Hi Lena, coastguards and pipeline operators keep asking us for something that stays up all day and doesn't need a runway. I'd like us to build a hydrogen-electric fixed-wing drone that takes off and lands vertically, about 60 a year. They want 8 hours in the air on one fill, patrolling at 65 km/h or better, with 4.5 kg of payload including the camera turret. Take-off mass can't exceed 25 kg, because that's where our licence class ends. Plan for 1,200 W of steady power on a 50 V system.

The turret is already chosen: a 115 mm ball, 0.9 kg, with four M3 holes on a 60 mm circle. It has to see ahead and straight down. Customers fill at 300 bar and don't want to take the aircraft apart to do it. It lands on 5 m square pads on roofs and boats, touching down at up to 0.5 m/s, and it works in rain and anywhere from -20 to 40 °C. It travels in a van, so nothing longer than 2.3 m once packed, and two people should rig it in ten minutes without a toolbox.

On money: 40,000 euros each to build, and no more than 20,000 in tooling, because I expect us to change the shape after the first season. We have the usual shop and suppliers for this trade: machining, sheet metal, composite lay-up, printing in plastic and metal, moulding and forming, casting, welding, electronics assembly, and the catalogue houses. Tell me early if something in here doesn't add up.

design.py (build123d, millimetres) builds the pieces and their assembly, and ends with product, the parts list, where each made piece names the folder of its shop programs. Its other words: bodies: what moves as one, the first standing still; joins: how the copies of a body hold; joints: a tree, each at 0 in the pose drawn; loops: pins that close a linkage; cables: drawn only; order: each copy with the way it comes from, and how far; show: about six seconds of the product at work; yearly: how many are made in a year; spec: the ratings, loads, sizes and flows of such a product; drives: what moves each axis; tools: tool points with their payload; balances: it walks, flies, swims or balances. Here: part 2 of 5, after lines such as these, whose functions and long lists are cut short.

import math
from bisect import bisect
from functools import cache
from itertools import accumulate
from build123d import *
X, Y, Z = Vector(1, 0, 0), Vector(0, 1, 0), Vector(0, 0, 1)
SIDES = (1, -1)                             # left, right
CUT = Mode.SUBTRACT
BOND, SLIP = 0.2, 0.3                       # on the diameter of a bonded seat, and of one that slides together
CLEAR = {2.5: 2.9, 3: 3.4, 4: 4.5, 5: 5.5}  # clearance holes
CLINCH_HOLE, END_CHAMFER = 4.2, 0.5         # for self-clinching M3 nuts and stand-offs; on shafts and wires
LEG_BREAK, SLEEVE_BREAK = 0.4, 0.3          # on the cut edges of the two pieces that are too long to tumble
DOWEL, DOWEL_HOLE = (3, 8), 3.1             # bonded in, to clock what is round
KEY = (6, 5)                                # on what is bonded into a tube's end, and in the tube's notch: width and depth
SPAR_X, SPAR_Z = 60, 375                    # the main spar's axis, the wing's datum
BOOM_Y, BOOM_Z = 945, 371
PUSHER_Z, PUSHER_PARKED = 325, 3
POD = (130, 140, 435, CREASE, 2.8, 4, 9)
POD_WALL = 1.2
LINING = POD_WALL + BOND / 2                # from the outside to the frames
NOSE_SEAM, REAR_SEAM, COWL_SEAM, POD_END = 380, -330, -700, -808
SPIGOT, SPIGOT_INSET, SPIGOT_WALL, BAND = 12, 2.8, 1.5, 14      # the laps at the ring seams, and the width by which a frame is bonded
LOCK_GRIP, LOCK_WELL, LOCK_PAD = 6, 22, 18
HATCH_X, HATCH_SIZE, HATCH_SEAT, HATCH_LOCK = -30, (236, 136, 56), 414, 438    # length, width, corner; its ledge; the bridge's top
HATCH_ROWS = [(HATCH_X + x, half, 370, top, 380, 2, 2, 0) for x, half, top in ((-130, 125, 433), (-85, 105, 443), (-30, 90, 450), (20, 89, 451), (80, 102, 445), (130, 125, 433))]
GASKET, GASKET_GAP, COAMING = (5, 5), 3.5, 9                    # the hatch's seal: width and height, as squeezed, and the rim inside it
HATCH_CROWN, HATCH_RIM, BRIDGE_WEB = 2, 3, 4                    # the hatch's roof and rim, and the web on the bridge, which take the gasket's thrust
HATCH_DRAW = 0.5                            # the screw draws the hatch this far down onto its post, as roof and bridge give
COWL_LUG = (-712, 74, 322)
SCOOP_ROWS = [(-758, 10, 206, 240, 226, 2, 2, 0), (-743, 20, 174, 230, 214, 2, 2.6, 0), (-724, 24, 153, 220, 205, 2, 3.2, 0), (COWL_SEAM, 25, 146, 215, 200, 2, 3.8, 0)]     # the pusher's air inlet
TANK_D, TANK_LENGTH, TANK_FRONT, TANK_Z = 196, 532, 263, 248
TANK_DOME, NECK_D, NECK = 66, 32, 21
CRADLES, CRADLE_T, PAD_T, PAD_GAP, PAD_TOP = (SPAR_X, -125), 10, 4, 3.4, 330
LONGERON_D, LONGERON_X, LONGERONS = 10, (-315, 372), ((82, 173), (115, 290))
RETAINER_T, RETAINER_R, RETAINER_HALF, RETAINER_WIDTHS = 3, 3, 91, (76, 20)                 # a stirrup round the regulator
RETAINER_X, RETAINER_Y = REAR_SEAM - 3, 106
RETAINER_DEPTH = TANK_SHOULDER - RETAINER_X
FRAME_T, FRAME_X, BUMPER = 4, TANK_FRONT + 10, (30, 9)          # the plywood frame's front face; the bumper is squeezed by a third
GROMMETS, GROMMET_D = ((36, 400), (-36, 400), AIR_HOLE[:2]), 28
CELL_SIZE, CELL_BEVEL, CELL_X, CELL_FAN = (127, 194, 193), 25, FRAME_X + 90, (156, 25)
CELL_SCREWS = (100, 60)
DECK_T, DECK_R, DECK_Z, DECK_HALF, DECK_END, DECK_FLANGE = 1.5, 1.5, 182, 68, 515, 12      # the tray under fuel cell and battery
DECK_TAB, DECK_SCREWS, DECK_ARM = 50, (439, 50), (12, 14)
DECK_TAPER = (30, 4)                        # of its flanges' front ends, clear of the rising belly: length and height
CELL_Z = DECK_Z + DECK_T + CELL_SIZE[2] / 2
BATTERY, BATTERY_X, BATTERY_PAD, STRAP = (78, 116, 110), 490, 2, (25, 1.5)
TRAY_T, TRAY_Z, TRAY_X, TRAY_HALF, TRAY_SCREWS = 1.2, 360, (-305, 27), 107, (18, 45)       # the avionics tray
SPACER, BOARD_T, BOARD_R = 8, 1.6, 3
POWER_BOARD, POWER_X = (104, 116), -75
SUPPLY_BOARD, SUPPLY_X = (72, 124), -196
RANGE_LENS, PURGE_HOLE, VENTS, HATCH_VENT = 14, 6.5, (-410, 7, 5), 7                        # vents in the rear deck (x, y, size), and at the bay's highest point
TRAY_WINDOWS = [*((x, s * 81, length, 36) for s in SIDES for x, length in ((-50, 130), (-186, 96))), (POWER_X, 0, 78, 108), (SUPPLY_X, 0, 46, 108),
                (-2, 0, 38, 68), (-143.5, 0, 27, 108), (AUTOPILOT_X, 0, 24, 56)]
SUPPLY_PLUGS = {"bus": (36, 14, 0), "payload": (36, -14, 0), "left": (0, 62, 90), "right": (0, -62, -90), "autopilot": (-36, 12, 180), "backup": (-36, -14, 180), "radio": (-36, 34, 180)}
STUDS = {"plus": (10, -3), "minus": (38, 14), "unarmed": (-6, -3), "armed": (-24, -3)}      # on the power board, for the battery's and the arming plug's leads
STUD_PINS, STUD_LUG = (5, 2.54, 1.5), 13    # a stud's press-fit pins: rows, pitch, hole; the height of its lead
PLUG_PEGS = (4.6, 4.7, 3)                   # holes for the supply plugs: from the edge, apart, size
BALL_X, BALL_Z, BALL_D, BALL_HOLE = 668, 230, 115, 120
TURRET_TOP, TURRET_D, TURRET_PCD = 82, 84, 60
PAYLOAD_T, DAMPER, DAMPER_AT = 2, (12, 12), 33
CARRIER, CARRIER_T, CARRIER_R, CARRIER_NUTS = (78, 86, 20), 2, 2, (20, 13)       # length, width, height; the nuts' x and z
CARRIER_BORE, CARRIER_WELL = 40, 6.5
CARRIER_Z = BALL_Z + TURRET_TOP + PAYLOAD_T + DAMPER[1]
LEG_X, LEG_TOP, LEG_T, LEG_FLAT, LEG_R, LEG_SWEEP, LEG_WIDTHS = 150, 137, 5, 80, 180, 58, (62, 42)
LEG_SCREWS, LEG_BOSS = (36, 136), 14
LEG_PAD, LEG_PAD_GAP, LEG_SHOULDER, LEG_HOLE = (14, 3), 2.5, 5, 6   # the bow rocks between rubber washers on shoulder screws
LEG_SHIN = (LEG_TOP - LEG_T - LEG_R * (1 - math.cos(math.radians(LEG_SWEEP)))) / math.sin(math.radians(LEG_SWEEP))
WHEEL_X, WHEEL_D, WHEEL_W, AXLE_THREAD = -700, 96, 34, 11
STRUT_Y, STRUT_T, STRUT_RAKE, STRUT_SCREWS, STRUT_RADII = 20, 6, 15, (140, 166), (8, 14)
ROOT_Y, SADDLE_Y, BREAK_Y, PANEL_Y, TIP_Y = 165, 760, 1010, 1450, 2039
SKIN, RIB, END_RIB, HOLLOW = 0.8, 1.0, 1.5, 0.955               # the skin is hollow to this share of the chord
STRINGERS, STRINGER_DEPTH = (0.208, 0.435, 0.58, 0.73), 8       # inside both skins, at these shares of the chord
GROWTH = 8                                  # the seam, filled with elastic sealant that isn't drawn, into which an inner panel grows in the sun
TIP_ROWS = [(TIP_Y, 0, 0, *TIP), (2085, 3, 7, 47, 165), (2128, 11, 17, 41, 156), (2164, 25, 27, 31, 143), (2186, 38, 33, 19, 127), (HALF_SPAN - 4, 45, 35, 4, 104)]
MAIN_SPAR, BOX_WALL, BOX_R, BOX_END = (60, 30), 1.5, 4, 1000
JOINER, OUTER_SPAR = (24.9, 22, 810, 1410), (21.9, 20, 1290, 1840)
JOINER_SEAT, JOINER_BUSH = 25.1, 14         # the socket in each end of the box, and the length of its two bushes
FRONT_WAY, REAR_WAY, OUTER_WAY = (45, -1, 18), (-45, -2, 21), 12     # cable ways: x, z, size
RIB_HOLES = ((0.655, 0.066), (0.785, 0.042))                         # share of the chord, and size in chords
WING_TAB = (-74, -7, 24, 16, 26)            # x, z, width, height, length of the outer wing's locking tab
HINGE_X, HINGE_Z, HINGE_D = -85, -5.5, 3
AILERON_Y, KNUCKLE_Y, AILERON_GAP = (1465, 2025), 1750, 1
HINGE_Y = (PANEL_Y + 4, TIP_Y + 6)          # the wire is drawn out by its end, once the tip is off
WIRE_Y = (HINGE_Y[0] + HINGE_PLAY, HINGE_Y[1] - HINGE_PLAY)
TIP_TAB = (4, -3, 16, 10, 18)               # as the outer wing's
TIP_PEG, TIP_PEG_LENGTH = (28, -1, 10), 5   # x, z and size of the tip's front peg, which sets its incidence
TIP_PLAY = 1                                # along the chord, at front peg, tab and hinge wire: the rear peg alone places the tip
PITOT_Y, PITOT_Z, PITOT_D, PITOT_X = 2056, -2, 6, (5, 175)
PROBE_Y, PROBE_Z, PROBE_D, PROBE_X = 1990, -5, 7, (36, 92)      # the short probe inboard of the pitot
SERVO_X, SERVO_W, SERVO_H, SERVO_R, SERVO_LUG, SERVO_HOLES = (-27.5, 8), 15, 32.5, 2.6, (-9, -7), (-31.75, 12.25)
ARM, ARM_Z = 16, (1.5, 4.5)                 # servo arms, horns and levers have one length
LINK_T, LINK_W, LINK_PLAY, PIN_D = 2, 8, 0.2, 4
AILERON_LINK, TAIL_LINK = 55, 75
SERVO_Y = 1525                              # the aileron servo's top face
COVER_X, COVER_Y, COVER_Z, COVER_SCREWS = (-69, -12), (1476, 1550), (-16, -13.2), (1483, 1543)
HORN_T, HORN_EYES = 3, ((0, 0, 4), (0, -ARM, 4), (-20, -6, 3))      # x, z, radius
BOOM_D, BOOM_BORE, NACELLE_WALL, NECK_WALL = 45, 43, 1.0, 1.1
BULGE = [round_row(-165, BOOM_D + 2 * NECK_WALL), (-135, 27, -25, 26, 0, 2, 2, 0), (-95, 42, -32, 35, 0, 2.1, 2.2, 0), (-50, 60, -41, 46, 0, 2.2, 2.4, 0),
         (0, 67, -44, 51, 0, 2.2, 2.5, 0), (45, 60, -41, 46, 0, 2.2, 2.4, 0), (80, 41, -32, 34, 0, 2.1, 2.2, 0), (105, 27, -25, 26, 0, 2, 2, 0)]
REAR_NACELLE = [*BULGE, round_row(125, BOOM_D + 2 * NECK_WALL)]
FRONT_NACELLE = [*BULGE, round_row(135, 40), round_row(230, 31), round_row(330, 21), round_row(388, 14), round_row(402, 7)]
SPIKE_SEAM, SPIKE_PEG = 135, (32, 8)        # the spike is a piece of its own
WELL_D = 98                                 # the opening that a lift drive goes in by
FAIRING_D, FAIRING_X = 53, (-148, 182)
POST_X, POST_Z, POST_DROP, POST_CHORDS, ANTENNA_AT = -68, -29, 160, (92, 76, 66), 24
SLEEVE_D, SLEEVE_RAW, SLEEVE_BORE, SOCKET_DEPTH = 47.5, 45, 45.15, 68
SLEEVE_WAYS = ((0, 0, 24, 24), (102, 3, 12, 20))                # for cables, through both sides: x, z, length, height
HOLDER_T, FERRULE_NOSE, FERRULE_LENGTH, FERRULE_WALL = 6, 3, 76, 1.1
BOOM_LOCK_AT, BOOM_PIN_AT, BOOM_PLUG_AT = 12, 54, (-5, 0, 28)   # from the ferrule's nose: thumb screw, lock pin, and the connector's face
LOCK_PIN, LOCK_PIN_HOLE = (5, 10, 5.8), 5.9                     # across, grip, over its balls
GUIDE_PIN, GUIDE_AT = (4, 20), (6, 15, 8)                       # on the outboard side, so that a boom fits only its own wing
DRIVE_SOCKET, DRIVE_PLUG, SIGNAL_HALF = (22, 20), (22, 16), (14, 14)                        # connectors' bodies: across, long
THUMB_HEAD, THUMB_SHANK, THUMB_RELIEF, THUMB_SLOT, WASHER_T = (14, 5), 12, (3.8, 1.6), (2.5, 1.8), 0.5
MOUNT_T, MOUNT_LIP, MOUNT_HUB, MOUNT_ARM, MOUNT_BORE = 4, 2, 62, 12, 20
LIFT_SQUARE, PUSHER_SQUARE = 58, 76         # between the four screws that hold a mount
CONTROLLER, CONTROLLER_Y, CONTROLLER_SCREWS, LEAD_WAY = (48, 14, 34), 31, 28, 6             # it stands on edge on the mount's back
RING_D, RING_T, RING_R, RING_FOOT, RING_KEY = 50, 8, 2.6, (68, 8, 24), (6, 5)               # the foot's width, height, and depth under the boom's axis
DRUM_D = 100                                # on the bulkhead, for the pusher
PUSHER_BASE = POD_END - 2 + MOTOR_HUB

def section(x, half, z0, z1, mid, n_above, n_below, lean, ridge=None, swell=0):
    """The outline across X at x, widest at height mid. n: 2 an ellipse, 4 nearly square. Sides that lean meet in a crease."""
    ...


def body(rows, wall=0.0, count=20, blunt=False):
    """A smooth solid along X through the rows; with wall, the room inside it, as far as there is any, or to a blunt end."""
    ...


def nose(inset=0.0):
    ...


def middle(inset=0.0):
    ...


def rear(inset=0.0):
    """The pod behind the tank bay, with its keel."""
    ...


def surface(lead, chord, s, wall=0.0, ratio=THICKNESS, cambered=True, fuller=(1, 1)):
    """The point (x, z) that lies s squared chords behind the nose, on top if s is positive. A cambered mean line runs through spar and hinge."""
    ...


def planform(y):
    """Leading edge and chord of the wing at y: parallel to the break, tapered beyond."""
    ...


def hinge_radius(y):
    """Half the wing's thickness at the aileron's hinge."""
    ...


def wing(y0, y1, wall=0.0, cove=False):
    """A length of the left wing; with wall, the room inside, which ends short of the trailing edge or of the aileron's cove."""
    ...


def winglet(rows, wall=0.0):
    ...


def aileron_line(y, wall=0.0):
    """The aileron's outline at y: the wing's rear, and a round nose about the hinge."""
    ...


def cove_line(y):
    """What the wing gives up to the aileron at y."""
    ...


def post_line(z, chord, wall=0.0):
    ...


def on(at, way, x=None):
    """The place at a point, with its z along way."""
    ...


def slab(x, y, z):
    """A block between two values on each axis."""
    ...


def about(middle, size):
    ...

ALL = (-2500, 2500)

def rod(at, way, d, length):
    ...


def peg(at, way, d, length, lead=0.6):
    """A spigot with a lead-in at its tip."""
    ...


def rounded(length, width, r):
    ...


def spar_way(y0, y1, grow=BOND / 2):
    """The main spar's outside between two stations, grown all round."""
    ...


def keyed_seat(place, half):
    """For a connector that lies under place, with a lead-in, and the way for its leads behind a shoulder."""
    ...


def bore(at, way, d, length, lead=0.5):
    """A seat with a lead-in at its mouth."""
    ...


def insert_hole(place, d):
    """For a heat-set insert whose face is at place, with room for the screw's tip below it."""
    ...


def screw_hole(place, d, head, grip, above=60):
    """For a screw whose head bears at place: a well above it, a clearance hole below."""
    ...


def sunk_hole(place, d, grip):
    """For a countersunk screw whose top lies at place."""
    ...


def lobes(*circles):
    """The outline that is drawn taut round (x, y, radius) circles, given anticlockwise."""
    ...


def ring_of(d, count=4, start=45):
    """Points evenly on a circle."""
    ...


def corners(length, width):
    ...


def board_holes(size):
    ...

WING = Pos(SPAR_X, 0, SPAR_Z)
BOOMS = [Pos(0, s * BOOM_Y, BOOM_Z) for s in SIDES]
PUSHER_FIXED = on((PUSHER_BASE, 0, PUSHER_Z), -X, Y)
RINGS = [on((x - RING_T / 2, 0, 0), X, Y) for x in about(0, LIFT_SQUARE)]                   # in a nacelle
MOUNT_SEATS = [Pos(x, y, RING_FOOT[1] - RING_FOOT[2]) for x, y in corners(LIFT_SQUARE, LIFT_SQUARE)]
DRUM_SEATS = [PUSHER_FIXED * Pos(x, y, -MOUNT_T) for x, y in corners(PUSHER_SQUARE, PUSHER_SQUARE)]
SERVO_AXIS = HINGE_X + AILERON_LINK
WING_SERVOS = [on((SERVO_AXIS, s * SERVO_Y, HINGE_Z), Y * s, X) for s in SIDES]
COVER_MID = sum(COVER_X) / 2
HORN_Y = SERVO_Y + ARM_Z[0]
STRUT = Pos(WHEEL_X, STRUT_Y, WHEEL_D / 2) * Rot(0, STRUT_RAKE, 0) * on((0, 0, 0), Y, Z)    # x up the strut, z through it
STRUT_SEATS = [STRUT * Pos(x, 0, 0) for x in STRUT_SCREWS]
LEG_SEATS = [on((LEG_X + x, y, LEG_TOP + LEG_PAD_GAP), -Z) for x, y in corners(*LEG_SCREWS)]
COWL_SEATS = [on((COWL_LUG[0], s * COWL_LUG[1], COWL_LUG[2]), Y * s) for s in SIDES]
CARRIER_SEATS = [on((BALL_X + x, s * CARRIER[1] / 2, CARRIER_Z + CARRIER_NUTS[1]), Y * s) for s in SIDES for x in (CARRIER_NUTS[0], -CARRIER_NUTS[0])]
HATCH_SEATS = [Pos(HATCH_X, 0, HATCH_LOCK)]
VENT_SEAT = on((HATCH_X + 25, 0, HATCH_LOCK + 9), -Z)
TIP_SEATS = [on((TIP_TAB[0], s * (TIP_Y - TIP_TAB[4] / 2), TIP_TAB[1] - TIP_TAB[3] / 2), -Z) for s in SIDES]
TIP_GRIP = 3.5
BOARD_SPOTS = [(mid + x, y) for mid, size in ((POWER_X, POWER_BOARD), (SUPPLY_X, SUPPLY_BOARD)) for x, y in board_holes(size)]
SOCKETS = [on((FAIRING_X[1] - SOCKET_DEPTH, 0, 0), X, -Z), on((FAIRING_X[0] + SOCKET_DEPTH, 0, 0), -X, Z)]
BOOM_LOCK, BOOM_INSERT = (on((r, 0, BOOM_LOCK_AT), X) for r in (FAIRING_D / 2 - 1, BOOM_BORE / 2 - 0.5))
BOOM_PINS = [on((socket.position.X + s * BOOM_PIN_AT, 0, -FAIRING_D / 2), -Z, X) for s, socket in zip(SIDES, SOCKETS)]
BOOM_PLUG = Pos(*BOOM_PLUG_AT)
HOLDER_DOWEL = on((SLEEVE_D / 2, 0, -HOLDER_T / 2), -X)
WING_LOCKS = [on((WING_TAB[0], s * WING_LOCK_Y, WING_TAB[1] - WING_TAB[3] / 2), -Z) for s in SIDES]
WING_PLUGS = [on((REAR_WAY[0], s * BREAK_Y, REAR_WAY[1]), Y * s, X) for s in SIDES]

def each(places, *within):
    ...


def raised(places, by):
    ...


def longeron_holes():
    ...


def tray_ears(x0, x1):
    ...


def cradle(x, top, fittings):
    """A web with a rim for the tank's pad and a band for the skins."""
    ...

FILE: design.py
def make_aft_cradle():
    return cradle(CRADLES[1], TRAY_Z - 2, tray_ears(*about(CRADLES[1], CRADLE_T)))


def make_leg_frame():
    """Leads the landing loads into the lower longerons and the belly's corners; its bosses stand through the skin."""
    y, z = LONGERONS[0]
    with BuildPart() as frame:
        add([slab(about(LEG_X, LEG_SCREWS[0] + 16), about(0, 84), (100, TANK_Z - TANK_D / 2 - 2)), *(slab(about(LEG_X + s * LEG_SCREWS[0] / 2, 6), about(0, 300), (100, z + 24)) for s in SIDES)])
        add([rod((LEG_X - LEG_SCREWS[0] / 2, s * y, z), X, LONGERON_D + 4, LEG_SCREWS[0]) for s in SIDES])
        add(rod((LEG_X - 30, 0, TANK_Z), X, TANK_D + 4, 70), mode=CUT)
        add(middle(LINING), mode=Mode.INTERSECT)
        add([seat * peg((0, 0, -23), Z, LEG_BOSS, 23) for seat in LEG_SEATS])
        add([*longeron_holes(), *(insert_hole(seat, 4) for seat in LEG_SEATS)], mode=CUT)
    return frame.part


def make_hatch_ledge():
    """The hatch's recess, with a coaming inside its gasket, and the bridge that it is screwed to."""
    length, width, corner = HATCH_SIZE
    with BuildPart() as ledge:
        with BuildSketch(Plane((HATCH_X, 0, HATCH_SEAT - 2))):
            RectangleRounded(length + 14, width + 14, corner + 7)
        extrude(amount=40)
        add(middle(LINING + 1.2), mode=CUT)
        with BuildSketch(Plane((HATCH_X, 0, HATCH_SEAT - 2))):
            RectangleRounded(length + 3, width + 3, corner + 1.5)
        extrude(amount=40)
        add(middle(LINING), mode=Mode.INTERSECT)
        with BuildSketch(Plane((HATCH_X, 0, HATCH_SEAT))):
            RectangleRounded(length, width, corner)
        extrude(amount=40, mode=CUT)
        with BuildSketch(Plane((HATCH_X, 0, HATCH_SEAT))):
            RectangleRounded(length - 12, width - 12, corner - 6)
        extrude(amount=COAMING)
        with BuildSketch(Plane((HATCH_X, 0, HATCH_SEAT))):
            RectangleRounded(length - 14.4, width - 14.4, corner - 7.2)
        extrude(amount=COAMING, both=True, mode=CUT)
        add([slab(about(HATCH_X, 12), about(0, width + 3), (HATCH_SEAT - 6, HATCH_SEAT)), rod((HATCH_X, 0, HATCH_SEAT - 6), Z, 13, HATCH_LOCK - HATCH_SEAT + 6)])
        with BuildSketch(Plane((HATCH_X, 0, HATCH_SEAT), x_dir=Y, z_dir=X)):
            foot, top = width / 2 - 7, HATCH_LOCK - HATCH_SEAT - 1
            Polygon((-foot, 0), (foot, 0), (foot, COAMING), (foot / 2, top), (-foot / 2, top), (-foot, COAMING), align=None)
        extrude(amount=BRIDGE_WEB / 2, both=True)
        add(insert_hole(HATCH_SEATS[0], 5), mode=CUT)
    return ledge.part


def make_turret_arch():
    """Bonded under the nose's top; the turret's carrier is screwed between its four bosses."""
    length, low = 2 * CARRIER_NUTS[0] + 12, CARRIER_Z + CARRIER_NUTS[1] - 8
    with BuildPart() as arch:
        add(slab(about(BALL_X, length), about(0, 300), (low, 480)))
        add(nose(LINING + 1.3), mode=CUT)
        add([seat * rod((0, 0, 0), Z, 11.5, 70) for seat in CARRIER_SEATS])
        add(nose(LINING), mode=Mode.INTERSECT)
        add([screw_hole(seat, 3, CARRIER_WELL, 7) for seat in raised(CARRIER_SEATS, 6)], mode=CUT)
    return arch.part


def make_motor_bulkhead():
    """Shuts the fuel cell's warm air off from the pusher. It carries a drum for that, lugs for the cowl, and the tail strut."""
    drum = PUSHER_BASE + MOUNT_T
    with BuildPart() as wall:
        add(slab((COWL_SEAM, COWL_SEAM + BAND), about(0, 300), (100, 480)))
        add(rear(LINING + 1.3), mode=CUT)
        add([slab((COWL_SEAM, COWL_SEAM + 1.6), about(0, 300), (100, 480)), slab((COWL_SEAM, WHEEL_X + 62), (STRUT_Y - 11, STRUT_Y), (100, 226))])
        with BuildSketch(Plane((COWL_SEAM, 0, PUSHER_Z), x_dir=Y, z_dir=X)):                # ribs, against the pusher's whirl
            Circle(DRUM_D / 2)
            with PolarLocations(DRUM_D, 8):
                Rectangle(DRUM_D + 2, 1.6)
            Circle(DRUM_D / 2 - 1.6, mode=CUT)
        extrude(amount=BAND)
        add(rear(LINING), mode=Mode.INTERSECT)
        add(rod((drum, 0, PUSHER_Z), X, DRUM_D, COWL_SEAM - drum))
        add(rod((drum, 0, PUSHER_Z), X, DRUM_D - 3.2, COWL_SEAM - drum), mode=CUT)
        add([seat * rod((0, 0, 0), -Z, 10, COWL_SEAM - drum) for seat in DRUM_SEATS] + [seat * rod((0, 0, 2), -Z, MOUNT_ARM + 3, 13) for seat in DRUM_SEATS])
        add([slab((COWL_LUG[0] - 7, COWL_SEAM), (s * (COWL_LUG[1] - 10), s * COWL_LUG[1]), about(COWL_LUG[2], 14)) for s in SIDES])
        # The seats that centre the mount, the windows for cooling air, and the way for cables
        add(PUSHER_FIXED * Solid.extrude(Pos(0, 0, -MOUNT_T) * Face(mount_outline(PUSHER_SQUARE).outer_wire().offset_2d(SLIP / 2)), Z * 3), mode=CUT)
        add([slab((drum, drum + 34), about(0, 40), about(PUSHER_Z, 120)), rod((COWL_SEAM - 1, CONTROLLER_Y, PUSHER_Z), X, 18, 5)], mode=CUT)
        add([insert_hole(seat, 3) for seat in COWL_SEATS] + [insert_hole(seat, 4) for seat in (*STRUT_SEATS, *DRUM_SEATS)], mode=CUT)
        add(STRUT * slab((60, STRUT_SCREWS[0]), about(0, 2 * STRUT_RADII[1] + 2), (0, 30)), mode=CUT)
    return wall.part


# ==== The pod's covers, trays and legs
def make_tail_cowl():
    """A scoop under its chin leads fresh air over the pusher and its controller."""
    with BuildPart() as room:
        add([rear(POD_WALL), body(SCOOP_ROWS, POD_WALL, 8)])
        add([seat * rod((0, 0, 0), Z, 12, 20) for seat in COWL_SEATS], mode=CUT)
    with BuildPart() as cowl:
        add([rear(), body(SCOOP_ROWS, count=8)])
        split(bisect_by=Plane.YZ.offset(COWL_SEAM), keep=Keep.BOTTOM)
        add(room.part, mode=CUT)
        add([screw_hole(seat, 3, 6.4, 5) for seat in raised(COWL_SEATS, 4)], mode=CUT)
        add(rod((POD_END + 14, -70, PUSHER_Z + 22), Y, 13, 140), mode=CUT)                  # outlets beside the motor
    return cowl.part


def make_hatch():
    """Its rim turns in, and lies on the gasket. The vent at its crown is closed to rain by a membrane."""
    length, width, corner = HATCH_SIZE
    with BuildPart() as room:
        with BuildSketch(Plane((HATCH_X, 0, HATCH_SEAT + GASKET_GAP + HATCH_RIM))):
            RectangleRounded(length - 3.4, width - 3.4, corner - 1.7)
        extrude(amount=50)
        with BuildSketch(Plane((HATCH_X, 0, HATCH_SEAT))):
            RectangleRounded(length - 11, width - 11, corner - 5.5)
        extrude(amount=COAMING)
        add(body(HATCH_ROWS, HATCH_CROWN, 8), mode=Mode.INTERSECT)
        add([rod((HATCH_X, 0, HATCH_LOCK + 3), Z, 36, 20), rod((HATCH_X, 0, HATCH_LOCK + HATCH_DRAW), Z, 14, 20), VENT_SEAT * rod((0, 0, 0), -Z, HATCH_VENT + 8, 10)], mode=CUT)
    with BuildPart() as hatch:
        with BuildSketch(Plane((HATCH_X, 0, HATCH_SEAT + GASKET_GAP))):
            RectangleRounded(length - 1, width - 1, corner - 0.5)
        extrude(amount=50)
        add(body(HATCH_ROWS, count=8), mode=Mode.INTERSECT)
        add(room.part, mode=CUT)
        add([screw_hole(Pos(HATCH_X, 0, HATCH_LOCK + LOCK_GRIP), 5, 32, LOCK_GRIP), VENT_SEAT * rod((0, 0, 0), -Z, HATCH_VENT, 10)], mode=CUT)
    return hatch.part


def make_front_frame():
    """Plywood, in the pod's y and z: the tank's end stop, and the baffle that the fuel cell blows through"""
    half, belly, back, *rest = POD
    inset = LINING + 0.05
    with BuildPart() as frame:
        with BuildSketch():
            add(Plane.YZ.to_local_coords(Face(section(0, half - inset, belly + inset, back - inset, *rest))))
            with Locations((0, CELL_Z)):
                Circle(CELL_FAN[0] / 2 - 5, mode=CUT)
                Rectangle(36, CELL_FAN[0])
            with Locations([(s * y, z) for y, z in LONGERONS for s in SIDES]):
                Circle((LONGERON_D + SLIP) / 2, mode=CUT)
            with Locations(*GROMMETS):
                Circle(GROMMET_D / 2, mode=CUT)
            with Locations((0, DECK_Z + DECK_T + SLIP / 2)):                                # the deck's tab bears upward
                Rectangle(DECK_TAB + SLIP, 3, align=(Align.CENTER, Align.MAX), mode=CUT)
        extrude(amount=FRAME_T)
    return frame.part


def channel(length, width, height, t, r):
    """A bent channel along X, its web on z = 0 and its flanges rising."""
    with BuildPart() as bent:
        with BuildSketch(Plane.YZ) as outline:
            Rectangle(width, height, align=(Align.CENTER, Align.MIN))
            fillet(outline.vertices().group_by(Axis.Y)[0], r + t)
            with Locations((0, t)):
                RectangleRounded(width - 2 * t, 2 * height, r, align=(Align.CENTER, Align.MIN), mode=CUT)
        extrude(amount=length / 2, both=True)
    return bent.part


@cache
def deck_openings():
    """For screws, for lightness, and for the battery's strap."""
    with BuildSketch() as openings:
        with Locations([(CELL_X + x, y) for x, y in corners(*CELL_SCREWS)]):
            Circle(CLEAR[3] / 2)
        with Locations([(DECK_SCREWS[0], s * DECK_SCREWS[1]) for s in SIDES]):
            Circle(CLEAR[4] / 2)
        with Locations((CELL_X, 0)):
            Circle(38)
        with Locations((DECK_SCREWS[0], 0)):
            Circle(20)
        with Locations([(BATTERY_X, s * (BATTERY[1] + STRAP[1]) / 2) for s in SIDES]):
            RectangleRounded(STRAP[0] + 0.6, STRAP[1] + 1, 0.4)
    return openings.sketch


def make_power_deck():
    """Carries fuel cell and battery; a tab at its rear end sits in the front frame"""
    with BuildPart() as deck:
        with Locations(Pos((FRAME_X + DECK_END) / 2, 0, DECK_T) * Rot(180, 0, 0)):
            add(channel(DECK_END - FRAME_X, 2 * DECK_HALF, DECK_FLANGE, DECK_T, DECK_R))
        with BuildSketch(Plane.XZ):
            with Locations((DECK_END, DECK_T - DECK_FLANGE)):
                Polygon((-DECK_TAPER[0], 0), (0, 0), (0, DECK_TAPER[1]), align=None)
        extrude(amount=DECK_HALF, both=True, mode=CUT)
        with BuildSketch():
            with Locations((FRAME_X, 0)):
                Rectangle(2 * FRAME_T, DECK_TAB)
        extrude(amount=DECK_T)
        extrude(deck_openings(), amount=DECK_T, mode=CUT)
    return deck.part


def make_avionics_tray():
    with BuildPart() as tray:
        with BuildSketch():
            with Locations((sum(TRAY_X) / 2, 0)):
                RectangleRounded(TRAY_X[1] - TRAY_X[0], 2 * TRAY_HALF, 4)
            for x, y, length, width in TRAY_WINDOWS:
                with Locations((x, y)):
                    RectangleRounded(length, width, 8, mode=CUT)
            with Locations(BOARD_SPOTS):
                Circle(CLINCH_HOLE / 2, mode=CUT)
            with Locations([(TRAY_SCREWS[0], s * TRAY_SCREWS[1]) for s in SIDES]):
                Circle(CLEAR[3] / 2, mode=CUT)
        extrude(amount=TRAY_T)
    return tray.part


def retainer_plan(eye):
    """The stirrup seen along the tank, or laid flat, with its screw holes eye from the middle."""
    wide, narrow = (width / 2 for width in RETAINER_WIDTHS)
    with BuildSketch() as plan:
        SlotCenterToCenter(2 * eye - 4, 2 * narrow, rotation=90)
        add(lobes((0, 0, wide), (0, RETAINER_HALF - 20, narrow)))
        mirror(about=Plane.XZ)
        Circle((NECK_D + 1) / 2, mode=CUT)
        with Locations([(0, s * eye) for s in SIDES]):
            Circle(CLEAR[5] / 2, mode=CUT)
    return plan.sketch


def make_tank_retainer():
    """Presses the cylinder onto its bumper, and stays on its neck as handle and valve guard"""
    t, r, half, depth, end = RETAINER_T, RETAINER_R, RETAINER_HALF, RETAINER_DEPTH, RETAINER_Y + 20
    with BuildPart() as stirrup:
        with BuildSketch(Plane.YZ) as profile:
            Polygon((0, 0), (half, 0), (half, depth), (end, depth), (end, depth + t), (half - t, depth + t), (half - t, t), (0, t), align=None)
            for corner, radius in (((half, 0), r + t), ((half - t, t), r), ((half, depth), r), ((half - t, depth + t), r + t)):
                fillet(profile.vertices().sort_by_distance(corner)[0], radius)
            mirror(about=Plane.YZ)
        extrude(amount=RETAINER_WIDTHS[0], both=True)
        extrude(retainer_plan(RETAINER_Y), amount=depth + t, dir=Z, mode=Mode.INTERSECT)
    return stirrup.part


def circuit_board(size):
    with BuildPart() as board:
        with BuildSketch():
            RectangleRounded(*size, BOARD_R)
            with Locations(board_holes(size)):
                Circle(1.6, mode=CUT)
        extrude(amount=BOARD_T)
    return board.part


def make_power_board():
    rows, pitch, d = STUD_PINS
    with BuildPart() as board:
        add(circuit_board(POWER_BOARD))
        with Locations(*STUDS.values()), GridLocations(pitch, pitch, rows, rows):
            Hole(d / 2)
    return board.part


def make_supply_board():
    inset, apart, d = PLUG_PEGS
    with BuildPart() as board:
        add(circuit_board(SUPPLY_BOARD))
        for name, count in (("left", 2), ("right", 2), ("autopilot", 1), ("backup", 1), ("payload", 1), ("radio", 1)):
            x, y, facing = SUPPLY_PLUGS[name]
            with Locations(Pos(x, y) * Rot(0, 0, facing) * Pos(-inset, 0)), GridLocations(0, apart, 1, count):
                Hole(d / 2)
    return board.part


def make_payload_plate():
    with BuildPart() as plate:
        with BuildSketch():
            RectangleRounded(2 * DAMPER_AT + 14, 2 * DAMPER_AT + 14, 7)
            Circle(14, mode=CUT)
            with Locations(*ring_of(TURRET_PCD, start=0), *corners(2 * DAMPER_AT, 2 * DAMPER_AT)):
                Circle(CLEAR[3] / 2, mode=CUT)
        extrude(amount=PAYLOAD_T)
    return plate.part


def make_turret_carrier():
    with BuildPart() as carrier:
        add(channel(*CARRIER, CARRIER_T, CARRIER_R))
        Hole(CARRIER_BORE / 2)
        with Locations(corners(2 * DAMPER_AT, 2 * DAMPER_AT)):
            Hole(CLEAR[3] / 2)
        with BuildSketch(Plane.XZ):
            with Locations([(s * CARRIER_NUTS[0], CARRIER_NUTS[1]) for s in SIDES]):
                Circle(CLINCH_HOLE / 2)
        extrude(amount=CARRIER[1], both=True, mode=CUT)
    return carrier.part


def leg_width(y):
    """The bow narrows evenly from its flat middle to its feet."""
    foot = LEG_FLAT + LEG_R * math.sin(math.radians(LEG_SWEEP)) + LEG_SHIN * math.cos(math.radians(LEG_SWEEP))
    return LEG_WIDTHS[0] + (LEG_WIDTHS[1] - LEG_WIDTHS[0]) * max(y - LEG_FLAT, 0) / (foot - LEG_FLAT)


def make_leg_bow():
    """Both main legs in one spring; its underside's middle is the origin."""
    with BuildPart() as bow:
        with BuildSketch(Plane.YZ):
            with BuildLine():
                rims = []
                for r in (LEG_R, LEG_R + LEG_T):
                    flat = Line((0, r - LEG_R), (LEG_FLAT, r - LEG_R))
                    arc = JernArc(flat @ 1, (1, 0), r, -LEG_SWEEP)
                    rims.append((flat @ 0, PolarLine(arc @ 1, LEG_SHIN, -LEG_SWEEP) @ 1))
                for a, b in zip(*rims):
                    Line(a, b)
            make_face()
            mirror(about=Plane.YZ)
        extrude(amount=LEG_WIDTHS[0], both=True)
        with BuildSketch():
            edge = [(leg_width(abs(y)) / 2, y) for y in (-300, -LEG_FLAT, LEG_FLAT, 300)]
            Polygon(*edge, *((-x, -y) for x, y in edge), align=None)
        extrude(amount=LEG_TOP + 1, both=True, mode=Mode.INTERSECT)
        with Locations(corners(*LEG_SCREWS)):
            Hole(LEG_HOLE / 2)
    return bow.part


def make_tail_strut():
    with BuildPart() as strut:
        with BuildSketch():
            add(lobes((0, 0, STRUT_RADII[0]), (STRUT_SCREWS[1], 0, STRUT_RADII[1])))
            Circle(3, mode=CUT)                                                             # M6
            with Locations([(x, 0) for x in STRUT_SCREWS]):
                Circle(CLEAR[4] / 2, mode=CUT)
        extrude(amount=STRUT_T)
    return strut.part


def thumb_profile():
    (head, high), (neck, wide) = THUMB_HEAD, THUMB_RELIEF
    return [(0, -THUMB_SHANK), (1.9, -THUMB_SHANK), (2.5, 0.6 - THUMB_SHANK), (2.5, -wide), (neck / 2, -wide), (neck / 2, 0),
            (head / 2 - 0.4, 0), (head / 2, 0.4), (head / 2, high - 0.6), (head / 2 - 0.6, high), (0, high)]


def make_thumb_screw():
    """M5, with a knurled head, and a slot for a coin where it lies in a well. It closes the joints that are opened in the field."""
    with BuildPart() as screw:
        with BuildSketch(Plane.XZ):
            Polygon(*thumb_profile(), align=None)
        revolve(axis=Axis.Z)
        add(slab(ALL, about(0, THUMB_SLOT[0]), (THUMB_HEAD[1] - THUMB_SLOT[1], THUMB_HEAD[1])), mode=CUT)
    return screw.part

# ==== The wing
# Each panel is bonded to its spar at one end only, and slides in its other ribs, so that the nylon can grow in the sun
def ribs(stations, spar_d):
    """What stays solid in a panel: a rib at each station, with a collar round the spar."""
    webs = [slab(about(0, 500), about(y, RIB), about(0, 80)) for y in stations]
    return webs + [rod((0, y - 6, 0), Y, spar_d + 2.2, 12) for y in stations if spar_d]


def stringers(shares, y0, y1):
    """A blade inside each skin at each share of the chord, so that the skin bends with the spar without buckling."""
    def blade(u, side, y):
        x, z = surface(*planform(y), side * math.sqrt(u))
        return Wire.make_polygon([(x + dx, y, z + side * dz) for dx, dz in ((-SKIN / 2, 1), (SKIN / 2, 1), (SKIN / 2, -STRINGER_DEPTH), (-SKIN / 2, -STRINGER_DEPTH))])

    return [Solid.make_loft([blade(u, side, y) for y in (y0, y1)], ruled=True) for u in shares for side in SIDES]


def rib_holes(y0, y1):
    """They lighten the ribs, and let the powder out of the cells behind the spar."""
    def rim(u, size, y):
        lead, chord = planform(y)
        (x, top), (_, low) = (surface(lead, chord, side * math.sqrt(u)) for side in SIDES)
        return Wire.make_circle(size * chord / 2, Plane((x, y, (top + low) / 2), z_dir=Y))

    return [Solid.make_loft([rim(u, size, y) for y in (y0, y1)], ruled=True) for u, size in RIB_HOLES]


def way(x, z, d, y0, y1):
    return rod((x, y0, z), Y, d, y1 - y0)


def right_hand(left):
    with BuildPart() as right:
        mirror(left, about=Plane.XZ)
    return right.part


@cache
def make_left_inner_panel():
    end = SADDLE_Y - GROWTH
    stations = [ROOT_Y + (SADDLE_Y - ROOT_Y) * k / 5 for k in range(1, 5)]
    with BuildPart() as room:
        add(wing(ROOT_Y + END_RIB, end - END_RIB, SKIN))
        add([*ribs(stations, 0), *stringers(STRINGERS, ROOT_Y, end)], mode=CUT)
        add([spar_way(*span, 1) for span in ((ROOT_Y, ROOT_Y + 16), *(about(y, 6) for y in stations), (end - 6, end))], mode=CUT)
    with BuildPart() as panel:
        add(wing(ROOT_Y, end))
        add(room.part, mode=CUT)
        add([spar_way(ROOT_Y, end), *(way(*cables, ROOT_Y, end) for cables in (FRONT_WAY, REAR_WAY)), *rib_holes(ROOT_Y + 20, end)], mode=CUT)
    return panel.part


def make_right_inner_panel():
    return right_hand(make_left_inner_panel())


@cache
def make_left_saddle():
    """Fairs the boom's sleeve into the wing, and is bonded to it and to the spar. It has the post's pad, and the pocket for the outer wing's tab."""
    boom, (x0, x1), (tab_x, tab_z, tab_w, tab_h, tab_l) = WING.inverse() * BOOMS[0], FAIRING_X, WING_TAB
    locks = [boom * socket * BOOM_LOCK for socket in SOCKETS]
    pad = boom * Pos(POST_X, 0, 0) * Solid.extrude(Face(post_line(POST_Z, POST_CHORDS[0])), Z * 8)
    with BuildPart() as room:
        add([wing(SADDLE_Y + END_RIB, BREAK_Y - END_RIB, SKIN), boom * rod((x0 + 6, 0, 0), X, FAIRING_D - 2 * NACELLE_WALL, x1 - x0 - 12)])
        add([*stringers(STRINGERS, SADDLE_Y, BOOM_Y - 36), *ribs([BOOM_Y - 36], 0), way(*REAR_WAY[:2], SIGNAL_HALF[0] + 4, BREAK_Y - SIGNAL_HALF[1] - 1, BREAK_Y)], mode=CUT)
        add([spar_way(SADDLE_Y, SADDLE_Y + 10, 1), spar_way(BOOM_Y - 36, BOX_END + 1, 1.3), way(0, 0, JOINER_SEAT + 4, BOX_END, BREAK_Y)], mode=CUT)
        add([boom * rod((SPAR_X + s * MAIN_SPAR[0] / 2, 0, 0), X * s, FAIRING_D, 6) for s in SIDES], mode=CUT)
        add([seat * rod((0, 0, 2), -Z, 18, 6) for seat in (*locks, *each([boom], *BOOM_PINS))], mode=CUT)
        add([slab(about(tab_x, tab_w + 4), (BREAK_Y - tab_l - 3, BREAK_Y), (-30, tab_z + tab_h / 2 + 2)), pad], mode=CUT)
    with BuildPart() as saddle:
        add([wing(SADDLE_Y, BREAK_Y), pad, WING_LOCKS[0] * rod((0, 0, 0), Z, 18, LOCK_GRIP)])
        with BuildSketch(Plane(boom) * Plane.XZ.location) as side:
            with Locations((x0, 0)):
                Rectangle(x1 - x0, FAIRING_D / 2, align=Align.MIN)
            chamfer(side.vertices().group_by(Axis.Y)[-1], 1.2)
        revolve(axis=Axis(boom.position, X))
        add(room.part, mode=CUT)
        add([boom * bore((x1, 0, 0), -X, SLEEVE_D + BOND, x1 - x0), spar_way(SADDLE_Y, BOX_END), bore((0, BREAK_Y, 0), -Y, JOINER_SEAT + SLIP, 12, 1)], mode=CUT)
        add([*(screw_hole(seat, 5, 15, 4, 10) for seat in locks), *(boom * seat * rod((0, 0, 1), -Z, LOCK_PIN_HOLE, 5) for seat in BOOM_PINS)], mode=CUT)
        add([*(way(*cables, SADDLE_Y, BOOM_Y - 30) for cables in (FRONT_WAY, REAR_WAY)), way(-58, -4, 24, BOOM_Y - 40, BOOM_Y - 30), *rib_holes(SADDLE_Y, BOOM_Y - 30)], mode=CUT)
        add([*keyed_seat(WING_PLUGS[0], SIGNAL_HALF), way(55, -2, 14, BREAK_Y - 5, BREAK_Y), way(-130, -11, 11, BREAK_Y - 5, BREAK_Y)], mode=CUT)
        add([slab(about(tab_x, tab_w + SLIP), (BREAK_Y - tab_l - 1, BREAK_Y), (tab_z - tab_h / 2, tab_z + tab_h / 2 + SLIP)), screw_hole(WING_LOCKS[0] * Pos(0, 0, LOCK_GRIP), 5, 15, LOCK_GRIP)], mode=CUT)
        add([boom * bore((POST_X + ANTENNA_AT, 0, POST_Z), Z, 16 + BOND, 12), boom * bore((POST_X - 12, 0, POST_Z), Z, 8 + BOND, 12)], mode=CUT)
    return saddle.part


def make_right_saddle():
    return right_hand(make_left_saddle())


def make_joiner_socket():
    """Bonded into an end of the main spar by its two bushes, along Z from its inner end"""
    width, height = (size - 2 * BOX_WALL - BOND for size in MAIN_SPAR)
    length = BOX_END - JOINER[2]
    with BuildPart() as socket:
        with BuildSketch(Plane.XY, Plane.XY.offset(length - JOINER_BUSH)):
            RectangleRounded(width, height, BOX_R - BOX_WALL)
            with GridLocations(41, 0, 2, 1):
                RectangleRounded(9, height - 5, 3, mode=CUT)
        extrude(amount=JOINER_BUSH)
        add(rod((0, 0, 0), Z, JOINER_SEAT + 2 * SKIN, length))
        add(bore((0, 0, length), -Z, JOINER_SEAT, length, 0.4), mode=CUT)
    return socket.part


def make_post():
    """The blade under each boom root: the radome of an antenna."""
    flare, top, low = POST_CHORDS
    with BuildPart() as post:
        add(Solid.make_loft([post_line(z, chord) for z, chord in ((0, flare), (-14, top), (4 - POST_DROP, low), (-POST_DROP, low - 6))], ruled=True))
        add(Solid.make_loft([post_line(z, chord, 1.1) for z, chord in ((-2, flare - 3), (-14, top), (4 - POST_DROP, low))], ruled=True), mode=CUT)
        add([peg((ANTENNA_AT, 0, 0), Z, 16, 5), peg((-12, 0, 0), Z, 8, 4)])
        add([bore((ANTENNA_AT, 0, 5), -Z, 10 + BOND, 22), rod((4, 0, -POST_DROP), Z, 5, 8)], mode=CUT)
    return post.part


@cache
def make_left_outer_panel():
    """Slides on by its joiner, and is locked by its tab."""
    tab_x, tab_z, tab_w, tab_h, tab_l = WING_TAB
    with BuildPart() as room:
        add(wing(BREAK_Y + END_RIB, PANEL_Y - END_RIB, SKIN))
        add([*ribs([BREAK_Y + (PANEL_Y - BREAK_Y) * k / 4 for k in range(1, 4)], JOINER[0]), *stringers(STRINGERS, BREAK_Y, PANEL_Y)], mode=CUT)
        add([way(0, 0, JOINER[0] + 3, BREAK_Y, BREAK_Y + 20), way(0, 0, JOINER[0] + 2.2, JOINER[3] - 20, PANEL_Y), way(*REAR_WAY[:2], SIGNAL_HALF[0] + 4, BREAK_Y, BREAK_Y + SIGNAL_HALF[1] + 1)], mode=CUT)
        add(slab(about(tab_x, tab_w), (BREAK_Y, BREAK_Y + 6), about(0, 60)), mode=CUT)
    with BuildPart() as panel:
        add(wing(BREAK_Y, PANEL_Y))
        add(room.part, mode=CUT)
        with BuildSketch(Plane.XY.offset(tab_z)) as tab:
            with Locations((tab_x, BREAK_Y)):
                Rectangle(tab_w, tab_l, align=(Align.CENTER, Align.MAX))
            chamfer(tab.vertices().group_by(Axis.Y)[0], 2)
        extrude(amount=tab_h / 2, both=True)
        add([bore((0, BREAK_Y, 0), Y, JOINER[0] + BOND, JOINER[3] - BREAK_Y), bore((0, PANEL_Y, 0), -Y, OUTER_SPAR[0] + BOND, PANEL_Y - JOINER[3])], mode=CUT)
        add([*keyed_seat(WING_PLUGS[0] * Rot(180, 0, 0), SIGNAL_HALF), way(*REAR_WAY[:2], 16, BREAK_Y + 40, PANEL_Y - 10), way(*REAR_WAY[:2], OUTER_WAY + BOND, PANEL_Y - 10, PANEL_Y)], mode=CUT)
        add([way(46, -2, 18, BREAK_Y + 40, PANEL_Y - 10), *rib_holes(BREAK_Y + 40, PANEL_Y), insert_hole(WING_LOCKS[0], 5)], mode=CUT)
    return panel.part


def make_right_outer_panel():
    return right_hand(make_left_outer_panel())


@cache
def aileron_panel():
    stations, (tab_x, tab_z, tab_w, tab_h, tab_l) = (1565, 1660, KNUCKLE_Y, OUTER_SPAR[3] - 8), TIP_TAB
    with BuildPart() as room:
        add(wing(PANEL_Y + END_RIB, TIP_Y - END_RIB, SKIN, cove=True))
        add(ribs(stations[:3], OUTER_SPAR[0]) + ribs((stations[3], 1935), 0), mode=CUT)
        add([way(0, 0, OUTER_SPAR[0] + 3, PANEL_Y, PANEL_Y + 16), slab(about(0, SKIN), (OUTER_SPAR[3], TIP_Y - tab_l), about(0, 60))], mode=CUT)
        add([*stringers(STRINGERS[1:2], stations[0], stations[3]), slab(about(tab_x, tab_w + TIP_PLAY + 3), (TIP_Y - tab_l - 2, TIP_Y), (-20, tab_z + tab_h / 2 + 1.5))], mode=CUT)
    with BuildPart() as panel:
        add(wing(PANEL_Y, TIP_Y))
        add(room.part, mode=CUT)
        add(Solid.make_loft([cove_line(y) for y in AILERON_Y], ruled=True), mode=CUT)
        # The middle knuckle, the frame of the servo's opening, and the spigot that clocks the panel
        add([way(HINGE_X, HINGE_Z, 9, *about(KNUCKLE_Y, 8)), slab((HINGE_X, HINGE_X + hinge_radius(KNUCKLE_Y) + 2), about(KNUCKLE_Y, 8), about(HINGE_Z, 7))])
        add(slab((COVER_X[0] - 2, COVER_X[1] + 2), (COVER_Y[0] - 2, COVER_Y[1] + 2), (COVER_Z[0], COVER_Z[1] + 1.8)))
        add([rod((COVER_MID, y, COVER_Z[1]), Z, 10, 9) for y in COVER_SCREWS] + [peg((REAR_WAY[0], PANEL_Y, REAR_WAY[1]), -Y, OUTER_WAY, 5)])
        add(slab((COVER_X[0] - 0.2, COVER_X[1] + 0.2), (COVER_Y[0] - 0.2, COVER_Y[1] + 0.2), (-20, COVER_Z[1])), mode=CUT)
        add(slab((COVER_X[0] + 2, COVER_X[1] - 1), (SERVO_Y - SERVO_H - 3, SERVO_Y + 11), (-20, -8)), mode=CUT)
        add([insert_hole(on((COVER_MID, y, COVER_Z[1]), -Z), 3) for y in COVER_SCREWS], mode=CUT)
        add(slab((HINGE_X, HINGE_X + 10), about(HORN_Y + HORN_T / 2, HORN_T + 2), (-20, HINGE_Z - 5)), mode=CUT)
        add([bore((0, PANEL_Y, 0), Y, OUTER_SPAR[0] + BOND, OUTER_SPAR[3] - PANEL_Y), bore((HINGE_X, TIP_Y, HINGE_Z), -Y, HINGE_D + BOND, TIP_Y - HINGE_Y[0])], mode=CUT)
        add([way(*REAR_WAY[:2], 9, PANEL_Y - 5, PANEL_Y + 5), way(*REAR_WAY[:2], OUTER_WAY + BOND, 1560, TIP_Y), way(*TIP_PEG[:2], TIP_PEG[2] + BOND, 1560, TIP_Y - TIP_PEG_LENGTH)], mode=CUT)
        with BuildSketch(Plane.XZ.offset(-TIP_Y)):                                          # the slot for the tip's front peg
            with Locations(TIP_PEG[:2]):
                SlotCenterToCenter(TIP_PLAY, TIP_PEG[2] + BOND)
        extrude(amount=TIP_PEG_LENGTH, mode=CUT)
        add([slab(about(tab_x, tab_w + SLIP + TIP_PLAY), (TIP_Y - tab_l - 0.5, TIP_Y), (tab_z - tab_h / 2, tab_z + tab_h / 2 + SLIP)), sunk_hole(TIP_SEATS[0] * Pos(0, 0, TIP_GRIP), 3, TIP_GRIP)], mode=CUT)
    return panel.part


def make_left_aileron_panel():
    with BuildPart() as panel:
        add(aileron_panel())
        add(wing(*about(PROBE_Y, 14)).intersect(slab((PROBE_X[0], 90), about(PROBE_Y, 11), ALL)))
        add(bore((PROBE_X[0] - 1, PROBE_Y, PROBE_Z), X, PROBE_D + BOND, 30), mode=CUT)
    return panel.part


def make_right_aileron_panel():
    return right_hand(aileron_panel())


@cache
def wing_tip():
    """Held by a screw in its tab; it shuts the hinge wire in."""
    tab_x, tab_z, tab_w, tab_h, tab_l = TIP_TAB
    with BuildPart() as room:
        add(winglet(TIP_ROWS, SKIN + 0.2))
        add(slab(ALL, (TIP_Y + END_RIB, TIP_ROWS[-2][0] - 2), ALL), mode=Mode.INTERSECT)
        add([slab((PITOT_X[0] + 12, 60), about(PITOT_Y, 9), about(0, 60)), way(HINGE_X, HINGE_Z, HINGE_D + 3, TIP_Y, HINGE_Y[1] + 2)], mode=CUT)
    with BuildPart() as tip:
        add(winglet(TIP_ROWS))
        add(room.part, mode=CUT)
        add([peg((x, TIP_Y, z), -Y, d, TIP_PEG_LENGTH) for x, z, d in ((*REAR_WAY[:2], OUTER_WAY), TIP_PEG)])
        with BuildSketch(Plane.XY.offset(tab_z)) as tab:
            with Locations((tab_x, TIP_Y)):
                Rectangle(tab_w, tab_l, align=(Align.CENTER, Align.MAX))
            chamfer(tab.vertices().group_by(Axis.Y)[0], 1)
        extrude(amount=tab_h / 2, both=True)
        add([*(way(*at[:2], d, *about(TIP_Y, 2 * TIP_PEG_LENGTH)) for at, d in ((REAR_WAY, 9), (TIP_PEG, 6))), insert_hole(TIP_SEATS[0], 3)], mode=CUT)
        add(bore((HINGE_X, TIP_Y, HINGE_Z), Y, HINGE_D + TIP_PLAY, HINGE_Y[1] - TIP_Y + 0.2), mode=CUT)
    return tip.part


def make_left_wing_tip():
    with BuildPart() as tip:
        add(wing_tip())
        add(rod((PITOT_X[0], PITOT_Y, PITOT_Z), X, PITOT_D + BOND, 60), mode=CUT)
    return tip.part


def make_right_wing_tip():
    return right_hand(wing_tip())


def horn_outline(grow=0.0):
    return lobes(*((x, z, r + grow) for x, z, r in HORN_EYES[::-1]))


@cache
def make_left_aileron():
    y0, y1 = AILERON_Y[0] + AILERON_GAP, AILERON_Y[1] - AILERON_GAP
    with BuildPart() as room:
        add(Solid.make_loft([aileron_line(y, SKIN) for y in (y0 + END_RIB, y1 - END_RIB)], ruled=True))
        add(ribs((1640, 1885), 0), mode=CUT)
        add([slab((HINGE_X - 28, 0), about(HORN_Y + HORN_T / 2, 9), about(0, 60)), slab((HINGE_X - 9, 0), about(KNUCKLE_Y, 14), about(0, 60))], mode=CUT)
    with BuildPart() as aileron:
        add(Solid.make_loft([aileron_line(y) for y in (y0, y1)], ruled=True))
        add(room.part, mode=CUT)
        add(slab((HINGE_X - 6.5, 0), about(KNUCKLE_Y, 9), about(0, 60)), mode=CUT)
        with BuildSketch(Plane((HINGE_X, HORN_Y + HORN_T / 2, HINGE_Z), x_dir=X, z_dir=-Y)):
            add(horn_outline(BOND / 2))
            for x, z, r in HORN_EYES:
                with Locations((x, z)):
                    Rectangle(2 * r + BOND, ARM, align=(Align.CENTER, Align.MAX))
            Polygon((0, 0), HORN_EYES[2][:2], (HORN_EYES[2][0], -ARM), (0, -ARM), align=None)
        extrude(amount=(HORN_T + BOND) / 2, both=True, mode=CUT)
        add([bore((HINGE_X, y1, HINGE_Z), -Y, HINGE_D + SLIP, y1 - y0), way(HINGE_X - 14, HINGE_Z - 2, 5, HORN_Y + 20, y1), way(HINGE_X - 14, HINGE_Z - 2, 5, y0, y0 + 5)], mode=CUT)
    return aileron.part


def make_right_aileron():
    return right_hand(make_left_aileron())


def make_aileron_horn():
    with BuildPart() as horn:
        with BuildSketch():
            add(horn_outline())
            Circle((HINGE_D + SLIP) / 2, mode=CUT)
            with Locations((0, -ARM)):
                Circle(1.5, mode=CUT)                                                       # M3
        extrude(amount=HORN_T)
    return horn.part


def make_hinge_wire():
    with BuildPart() as wire:
        Cylinder(HINGE_D / 2, WIRE_Y[1] - WIRE_Y[0], align=(Align.CENTER, Align.CENTER, Align.MIN))
        chamfer(wire.edges().filter_by(GeomType.CIRCLE), END_CHAMFER)
    return wire.part


@cache
def make_left_servo_cover():
    """Closes the wing's underside, and carries the aileron servo on two posts"""
    seats = [WING_SERVOS[0] * Pos(x, 0, SERVO_LUG[0]) for x in SERVO_HOLES]
    with BuildPart() as cover:
        add(slab(COVER_X, COVER_Y, COVER_Z))
        add([seat * slab(about(0, 8), (-4, HINGE_Z - COVER_Z[1]), (-9, 0)) for seat in seats])
        add([insert_hole(seat, 2.5) for seat in seats], mode=CUT)
        add(slab(about(SERVO_AXIS, 22), about(HORN_Y + HORN_T / 2, HORN_T + 2), about(-16, 10)), mode=CUT)
        with Locations([on((COVER_MID, y, COVER_Z[0]), -Z) for y in COVER_SCREWS]):
            CounterSinkHole(CLEAR[3] / 2, 3.36, 4, 90)
    return cover.part


def make_right_servo_cover():
    return right_hand(make_left_servo_cover())


def link(length):
    with BuildPart() as bar:
        with BuildSketch():
            with Locations((length / 2, 0)):
                SlotCenterToCenter(length, LINK_W)
            with Locations((0, 0), (length, 0)):
                Circle(PIN_D / 2, mode=CUT)
        extrude(amount=LINK_T)
    return bar.part


def make_aileron_link():
    return link(AILERON_LINK)


def make_tail_link():
    return link(TAIL_LINK)


# ==== Booms and drives
def nacelle(rows, count, necks):
    """The fairing round a lift drive: bonded on the tube by its necks, and to both drive rings by ribs in its roof."""
    with BuildPart() as room:
        add(body(rows, NACELLE_WALL, count))
        add([ring * slab(about(0, 30), (15, 70), about(RING_T / 2, 1.6)) for ring in RINGS], mode=CUT)
        add([ring * slab(about(0, 20), (15, RING_D / 2 + RING_KEY[1] + 1.5), about(RING_T / 2, RING_T + 3)) for ring in RINGS], mode=CUT)
        add([rod((0, 0, -29), -Z, WELL_D + 2.4, 40), *(slab((x, x - 13 * s), about(0, 80), about(0, 80)) for x, s in necks)], mode=CUT)
    with BuildPart() as shell:
        add(body(rows, count=count))
        add(room.part, mode=CUT)
        add([rod((x, 0, 0), X * -s, BOOM_D + BOND, 140) for x, s in necks], mode=CUT)
        for ring in RINGS:
            add(ring * rod((0, 0, -BOND / 2), Z, RING_D + BOND, RING_T + BOND), mode=CUT)
            add([ring * slab(about(0, wide), (0, RING_D / 2 + high), about(RING_T / 2, RING_T + BOND)) for wide, high in ((RING_KEY[0] + BOND, RING_KEY[1] + BOND), (RING_KEY[0] + 2 * RING_R, RING_R))], mode=CUT)
        add([rod((0, 0, 0), X * s, BOOM_D + 1, 60) for s in SIDES], mode=CUT)
        add([rod((0, 0, -15), -Z, WELL_D, 40), *(seat * rod((0, 0, 0), Z, 8, 80) for seat in MOUNT_SEATS)], mode=CUT)       # the screws' holes let warm air out
    return shell.part


def make_front_nacelle():
    d, length = SPIKE_PEG
    with BuildPart() as front:
        add(nacelle(FRONT_NACELLE, 36, [(BULGE[0][0], -1)]))
        add(rod((SPIKE_SEAM, 0, 0), -X, d + 7, length))
        split(bisect_by=Plane.YZ.offset(SPIKE_SEAM), keep=Keep.BOTTOM)
        add(bore((SPIKE_SEAM, 0, 0), -X, d + BOND, length), mode=CUT)
    return front.part


def make_boom_spike():
    """The boom's nose."""
    d, length = SPIKE_PEG
    with BuildPart() as room:
        add(body(FRONT_NACELLE, NACELLE_WALL, 36))
        split(bisect_by=Plane.YZ.offset(SPIKE_SEAM + 2))
    with BuildPart() as spike:
        add(body(FRONT_NACELLE, count=36))
        split(bisect_by=Plane.YZ.offset(SPIKE_SEAM))
        add(peg((SPIKE_SEAM, 0, 0), -X, d, length))
        add([room.part, rod((SPIKE_SEAM - length, 0, 0), X, d - 4, length + 3)], mode=CUT)
    return spike.part


def make_rear_nacelle():
    return nacelle(REAR_NACELLE, 20, [(BULGE[0][0], -1), (REAR_NACELLE[-1][0], 1)])


def sleeve_windows():
    """Seen along the spar, as x and z: the spar's own window, then those for cables."""
    return [Pos(SPAR_X, SPAR_Z - BOOM_Z) * rounded(*(size + BOND for size in MAIN_SPAR), BOX_R + BOND / 2),
            *(Pos(x, z) * rounded(length, height, 5) for x, z, length, height in SLEEVE_WAYS)]


def sleeve_holes():
    """The holes in its top and bottom: where each enters, and its size."""
    return [*((socket * on((SLEEVE_D / 2, 0, BOOM_LOCK_AT), -X), CLEAR[5]) for socket in SOCKETS), *((socket * HOLDER_DOWEL, DOWEL_HOLE) for socket in SOCKETS),
            *((on((x, 0, -SLEEVE_D / 2), Z), d) for x, d in (*((pin.position.X, LOCK_PIN_HOLE) for pin in BOOM_PINS), (POST_X + ANTENNA_AT, 8)))]


def make_boom_sleeve():
    """The main spar passes through it, so that metal and carbon alone lead the booms' loads into the wing"""
    (x0, x1), outside, seat, raw, depth = FAIRING_X, SLEEVE_D / 2, SLEEVE_BORE / 2, SLEEVE_RAW / 2, SOCKET_DEPTH + 0.5
    with BuildPart() as sleeve:
        with BuildSketch(Plane.XZ):
            Polygon((x0, outside), (x0, seat + END_CHAMFER), (x0 + END_CHAMFER, seat), (x0 + depth, seat), (x0 + depth, raw),
                    (x1 - depth, raw), (x1 - depth, seat), (x1 - END_CHAMFER, seat), (x1, seat + END_CHAMFER), (x1, outside), align=None)
        revolve(axis=Axis.X)
        chamfer(sleeve.edges().filter_by(GeomType.CIRCLE).group_by(SortBy.RADIUS)[-1], SLEEVE_BREAK)
        with BuildSketch(Plane.XZ):
            add(sleeve_windows())
        extrude(amount=SLEEVE_D, both=True, mode=CUT)
        add([place * rod((0, 0, -1), Z, d, 5) for place, d in sleeve_holes()], mode=CUT)
    return sleeve.part


@cache
def make_left_socket_holder():
    """Bonded and dowelled in the sleeve. Its slot takes the guide pin of a boom of its own side"""
    (d, length), (x, y, _) = DRIVE_SOCKET, GUIDE_AT
    with BuildPart() as holder:
        add(peg((0, 0, -0.5), -Z, SLEEVE_RAW - BOND, HOLDER_T - 0.5))
        add(BOOM_PLUG * peg((0, 0, -BOOM_PLUG_AT[2] - 1), Z, d + 3, BOOM_PLUG_AT[2] + 0.5))
        add([*keyed_seat(BOOM_PLUG, DRIVE_SOCKET), slab(about(BOOM_PLUG_AT[0], 10), about(0, 32), (-HOLDER_T, 2)), HOLDER_DOWEL * rod((0, 0, 0), Z, DOWEL_HOLE, DOWEL[1])], mode=CUT)
        with BuildSketch(Plane.XY):
            with Locations((x, y)):
                SlotOverall(GUIDE_PIN[0] + 1.6, GUIDE_PIN[0] + 0.4, rotation=math.degrees(math.atan2(y, x)))
        extrude(amount=-HOLDER_T, mode=CUT)
    return holder.part


def make_right_socket_holder():
    return right_hand(make_left_socket_holder())


def make_boom_ferrule():
    """Bonded into a boom's root, and keyed in its notch. It is the tube's nose, and holds plug, guide pin, lock pin and the thumb screw's insert"""
    nose, body_r, (d, length), (x, y, depth) = BOOM_D / 2 - 0.2, (BOOM_BORE - BOND) / 2, DRIVE_PLUG, GUIDE_AT
    pins = [on((s * FAIRING_D / 2, 0, BOOM_PIN_AT), X * -s) for s in SIDES]
    with BuildPart() as room:
        add(rod((0, 0, 0), Z, 2 * (body_r - FERRULE_WALL), FERRULE_LENGTH))
        add([BOOM_PLUG * rod((0, 0, 0), Z, d + 3, length + 1.5), BOOM_PLUG * rod((0, 0, length), Z, 2 * BOOM_D, 1.5), BOOM_INSERT * rod((0, 0, 2), -Z, 11, 12.5)], mode=CUT)
        add([*(pin * rod((0, 0, 0), Z, 11, LOCK_PIN[1]) for pin in pins), *(rod((x, s * (y + 1), 0), Z, 9, depth + 1.5) for s in SIDES)], mode=CUT)
    with BuildPart() as ferrule:
        with BuildSketch(Plane.XZ):
            Polygon((0, 0), (nose - 0.8, 0), (nose, 1.5), (nose, FERRULE_NOSE), (body_r, FERRULE_NOSE), (body_r, FERRULE_LENGTH - 1), (body_r - 0.3, FERRULE_LENGTH), (0, FERRULE_LENGTH), align=None)
        revolve(axis=Axis.Z)
        add(slab((-body_r + 1, 0.1 - nose), about(0, KEY[0]), (FERRULE_NOSE, FERRULE_NOSE + KEY[1])))
        add(room.part, mode=CUT)
        add([*keyed_seat(BOOM_PLUG * Rot(180, 0, 0), DRIVE_PLUG), insert_hole(BOOM_INSERT, 5), BOOM_INSERT * rod((0, 0, 0), Z, 6, 2)], mode=CUT)
        add([*(pin * rod((0, 0, 0), Z, LOCK_PIN[0] + 0.1, LOCK_PIN[1]) for pin in pins), *(bore((x, s * y, 0), Z, GUIDE_PIN[0] + 0.1, depth, 0.3) for s in SIDES)], mode=CUT)
    return ferrule.part


def make_drive_ring():
    """Two are bonded round the tube at each lift drive, with a dowel each; the mount is screwed under their feet"""
    width, height, depth = RING_FOOT
    with BuildPart() as ring:
        with BuildSketch() as outline:
            Circle(RING_D / 2)
            with Locations((0, -depth)):
                Rectangle(width, height, align=(Align.CENTER, Align.MIN))
                Rectangle(width, height, align=(Align.CENTER, Align.MAX), mode=CUT)
            Rectangle(RING_KEY[0], RING_D / 2 + RING_KEY[1], align=(Align.CENTER, Align.MIN))
            fillet([v for v in outline.vertices() if v.Y > -depth and math.isclose(math.hypot(v.X, v.Y), RING_D / 2) and abs(v.Y) > 1], RING_R)
            Circle((BOOM_D + BOND) / 2, mode=CUT)
        extrude(amount=RING_T)
        with Locations(on((0, -depth, RING_T / 2), -Y)):
            Hole(DOWEL_HOLE / 2, height)
        with Locations([on((x, -depth, RING_T / 2), -Y) for x in about(0, LIFT_SQUARE)]):
            Hole(CLEAR[4] / 2, height)
    return ring.part


@cache
def mount_outline(square):
    """A hub with four arms, and a bar under the controller; a lift drive's has an ear for each dowel."""
    with BuildSketch() as star:
        Circle(MOUNT_HUB / 2)
        for angle, length in ((45, square * math.sqrt(2)), (-45, square * math.sqrt(2)), *[(0, square)] * (square == LIFT_SQUARE)):
            SlotCenterToCenter(length, MOUNT_ARM, rotation=angle)
        add(lobes((0, 10, MOUNT_ARM / 2), *((s * x, y, MOUNT_ARM / 2) for s, x, y in ((1, LIFT_SQUARE / 2, LIFT_SQUARE / 2), (1, 20, CONTROLLER_Y + 1), (-1, 20, CONTROLLER_Y + 1), (-1, LIFT_SQUARE / 2, LIFT_SQUARE / 2)))))
        outline = star.face().outer_wire().offset_2d(4.5).offset_2d(-4.5)
    return Face(outline)
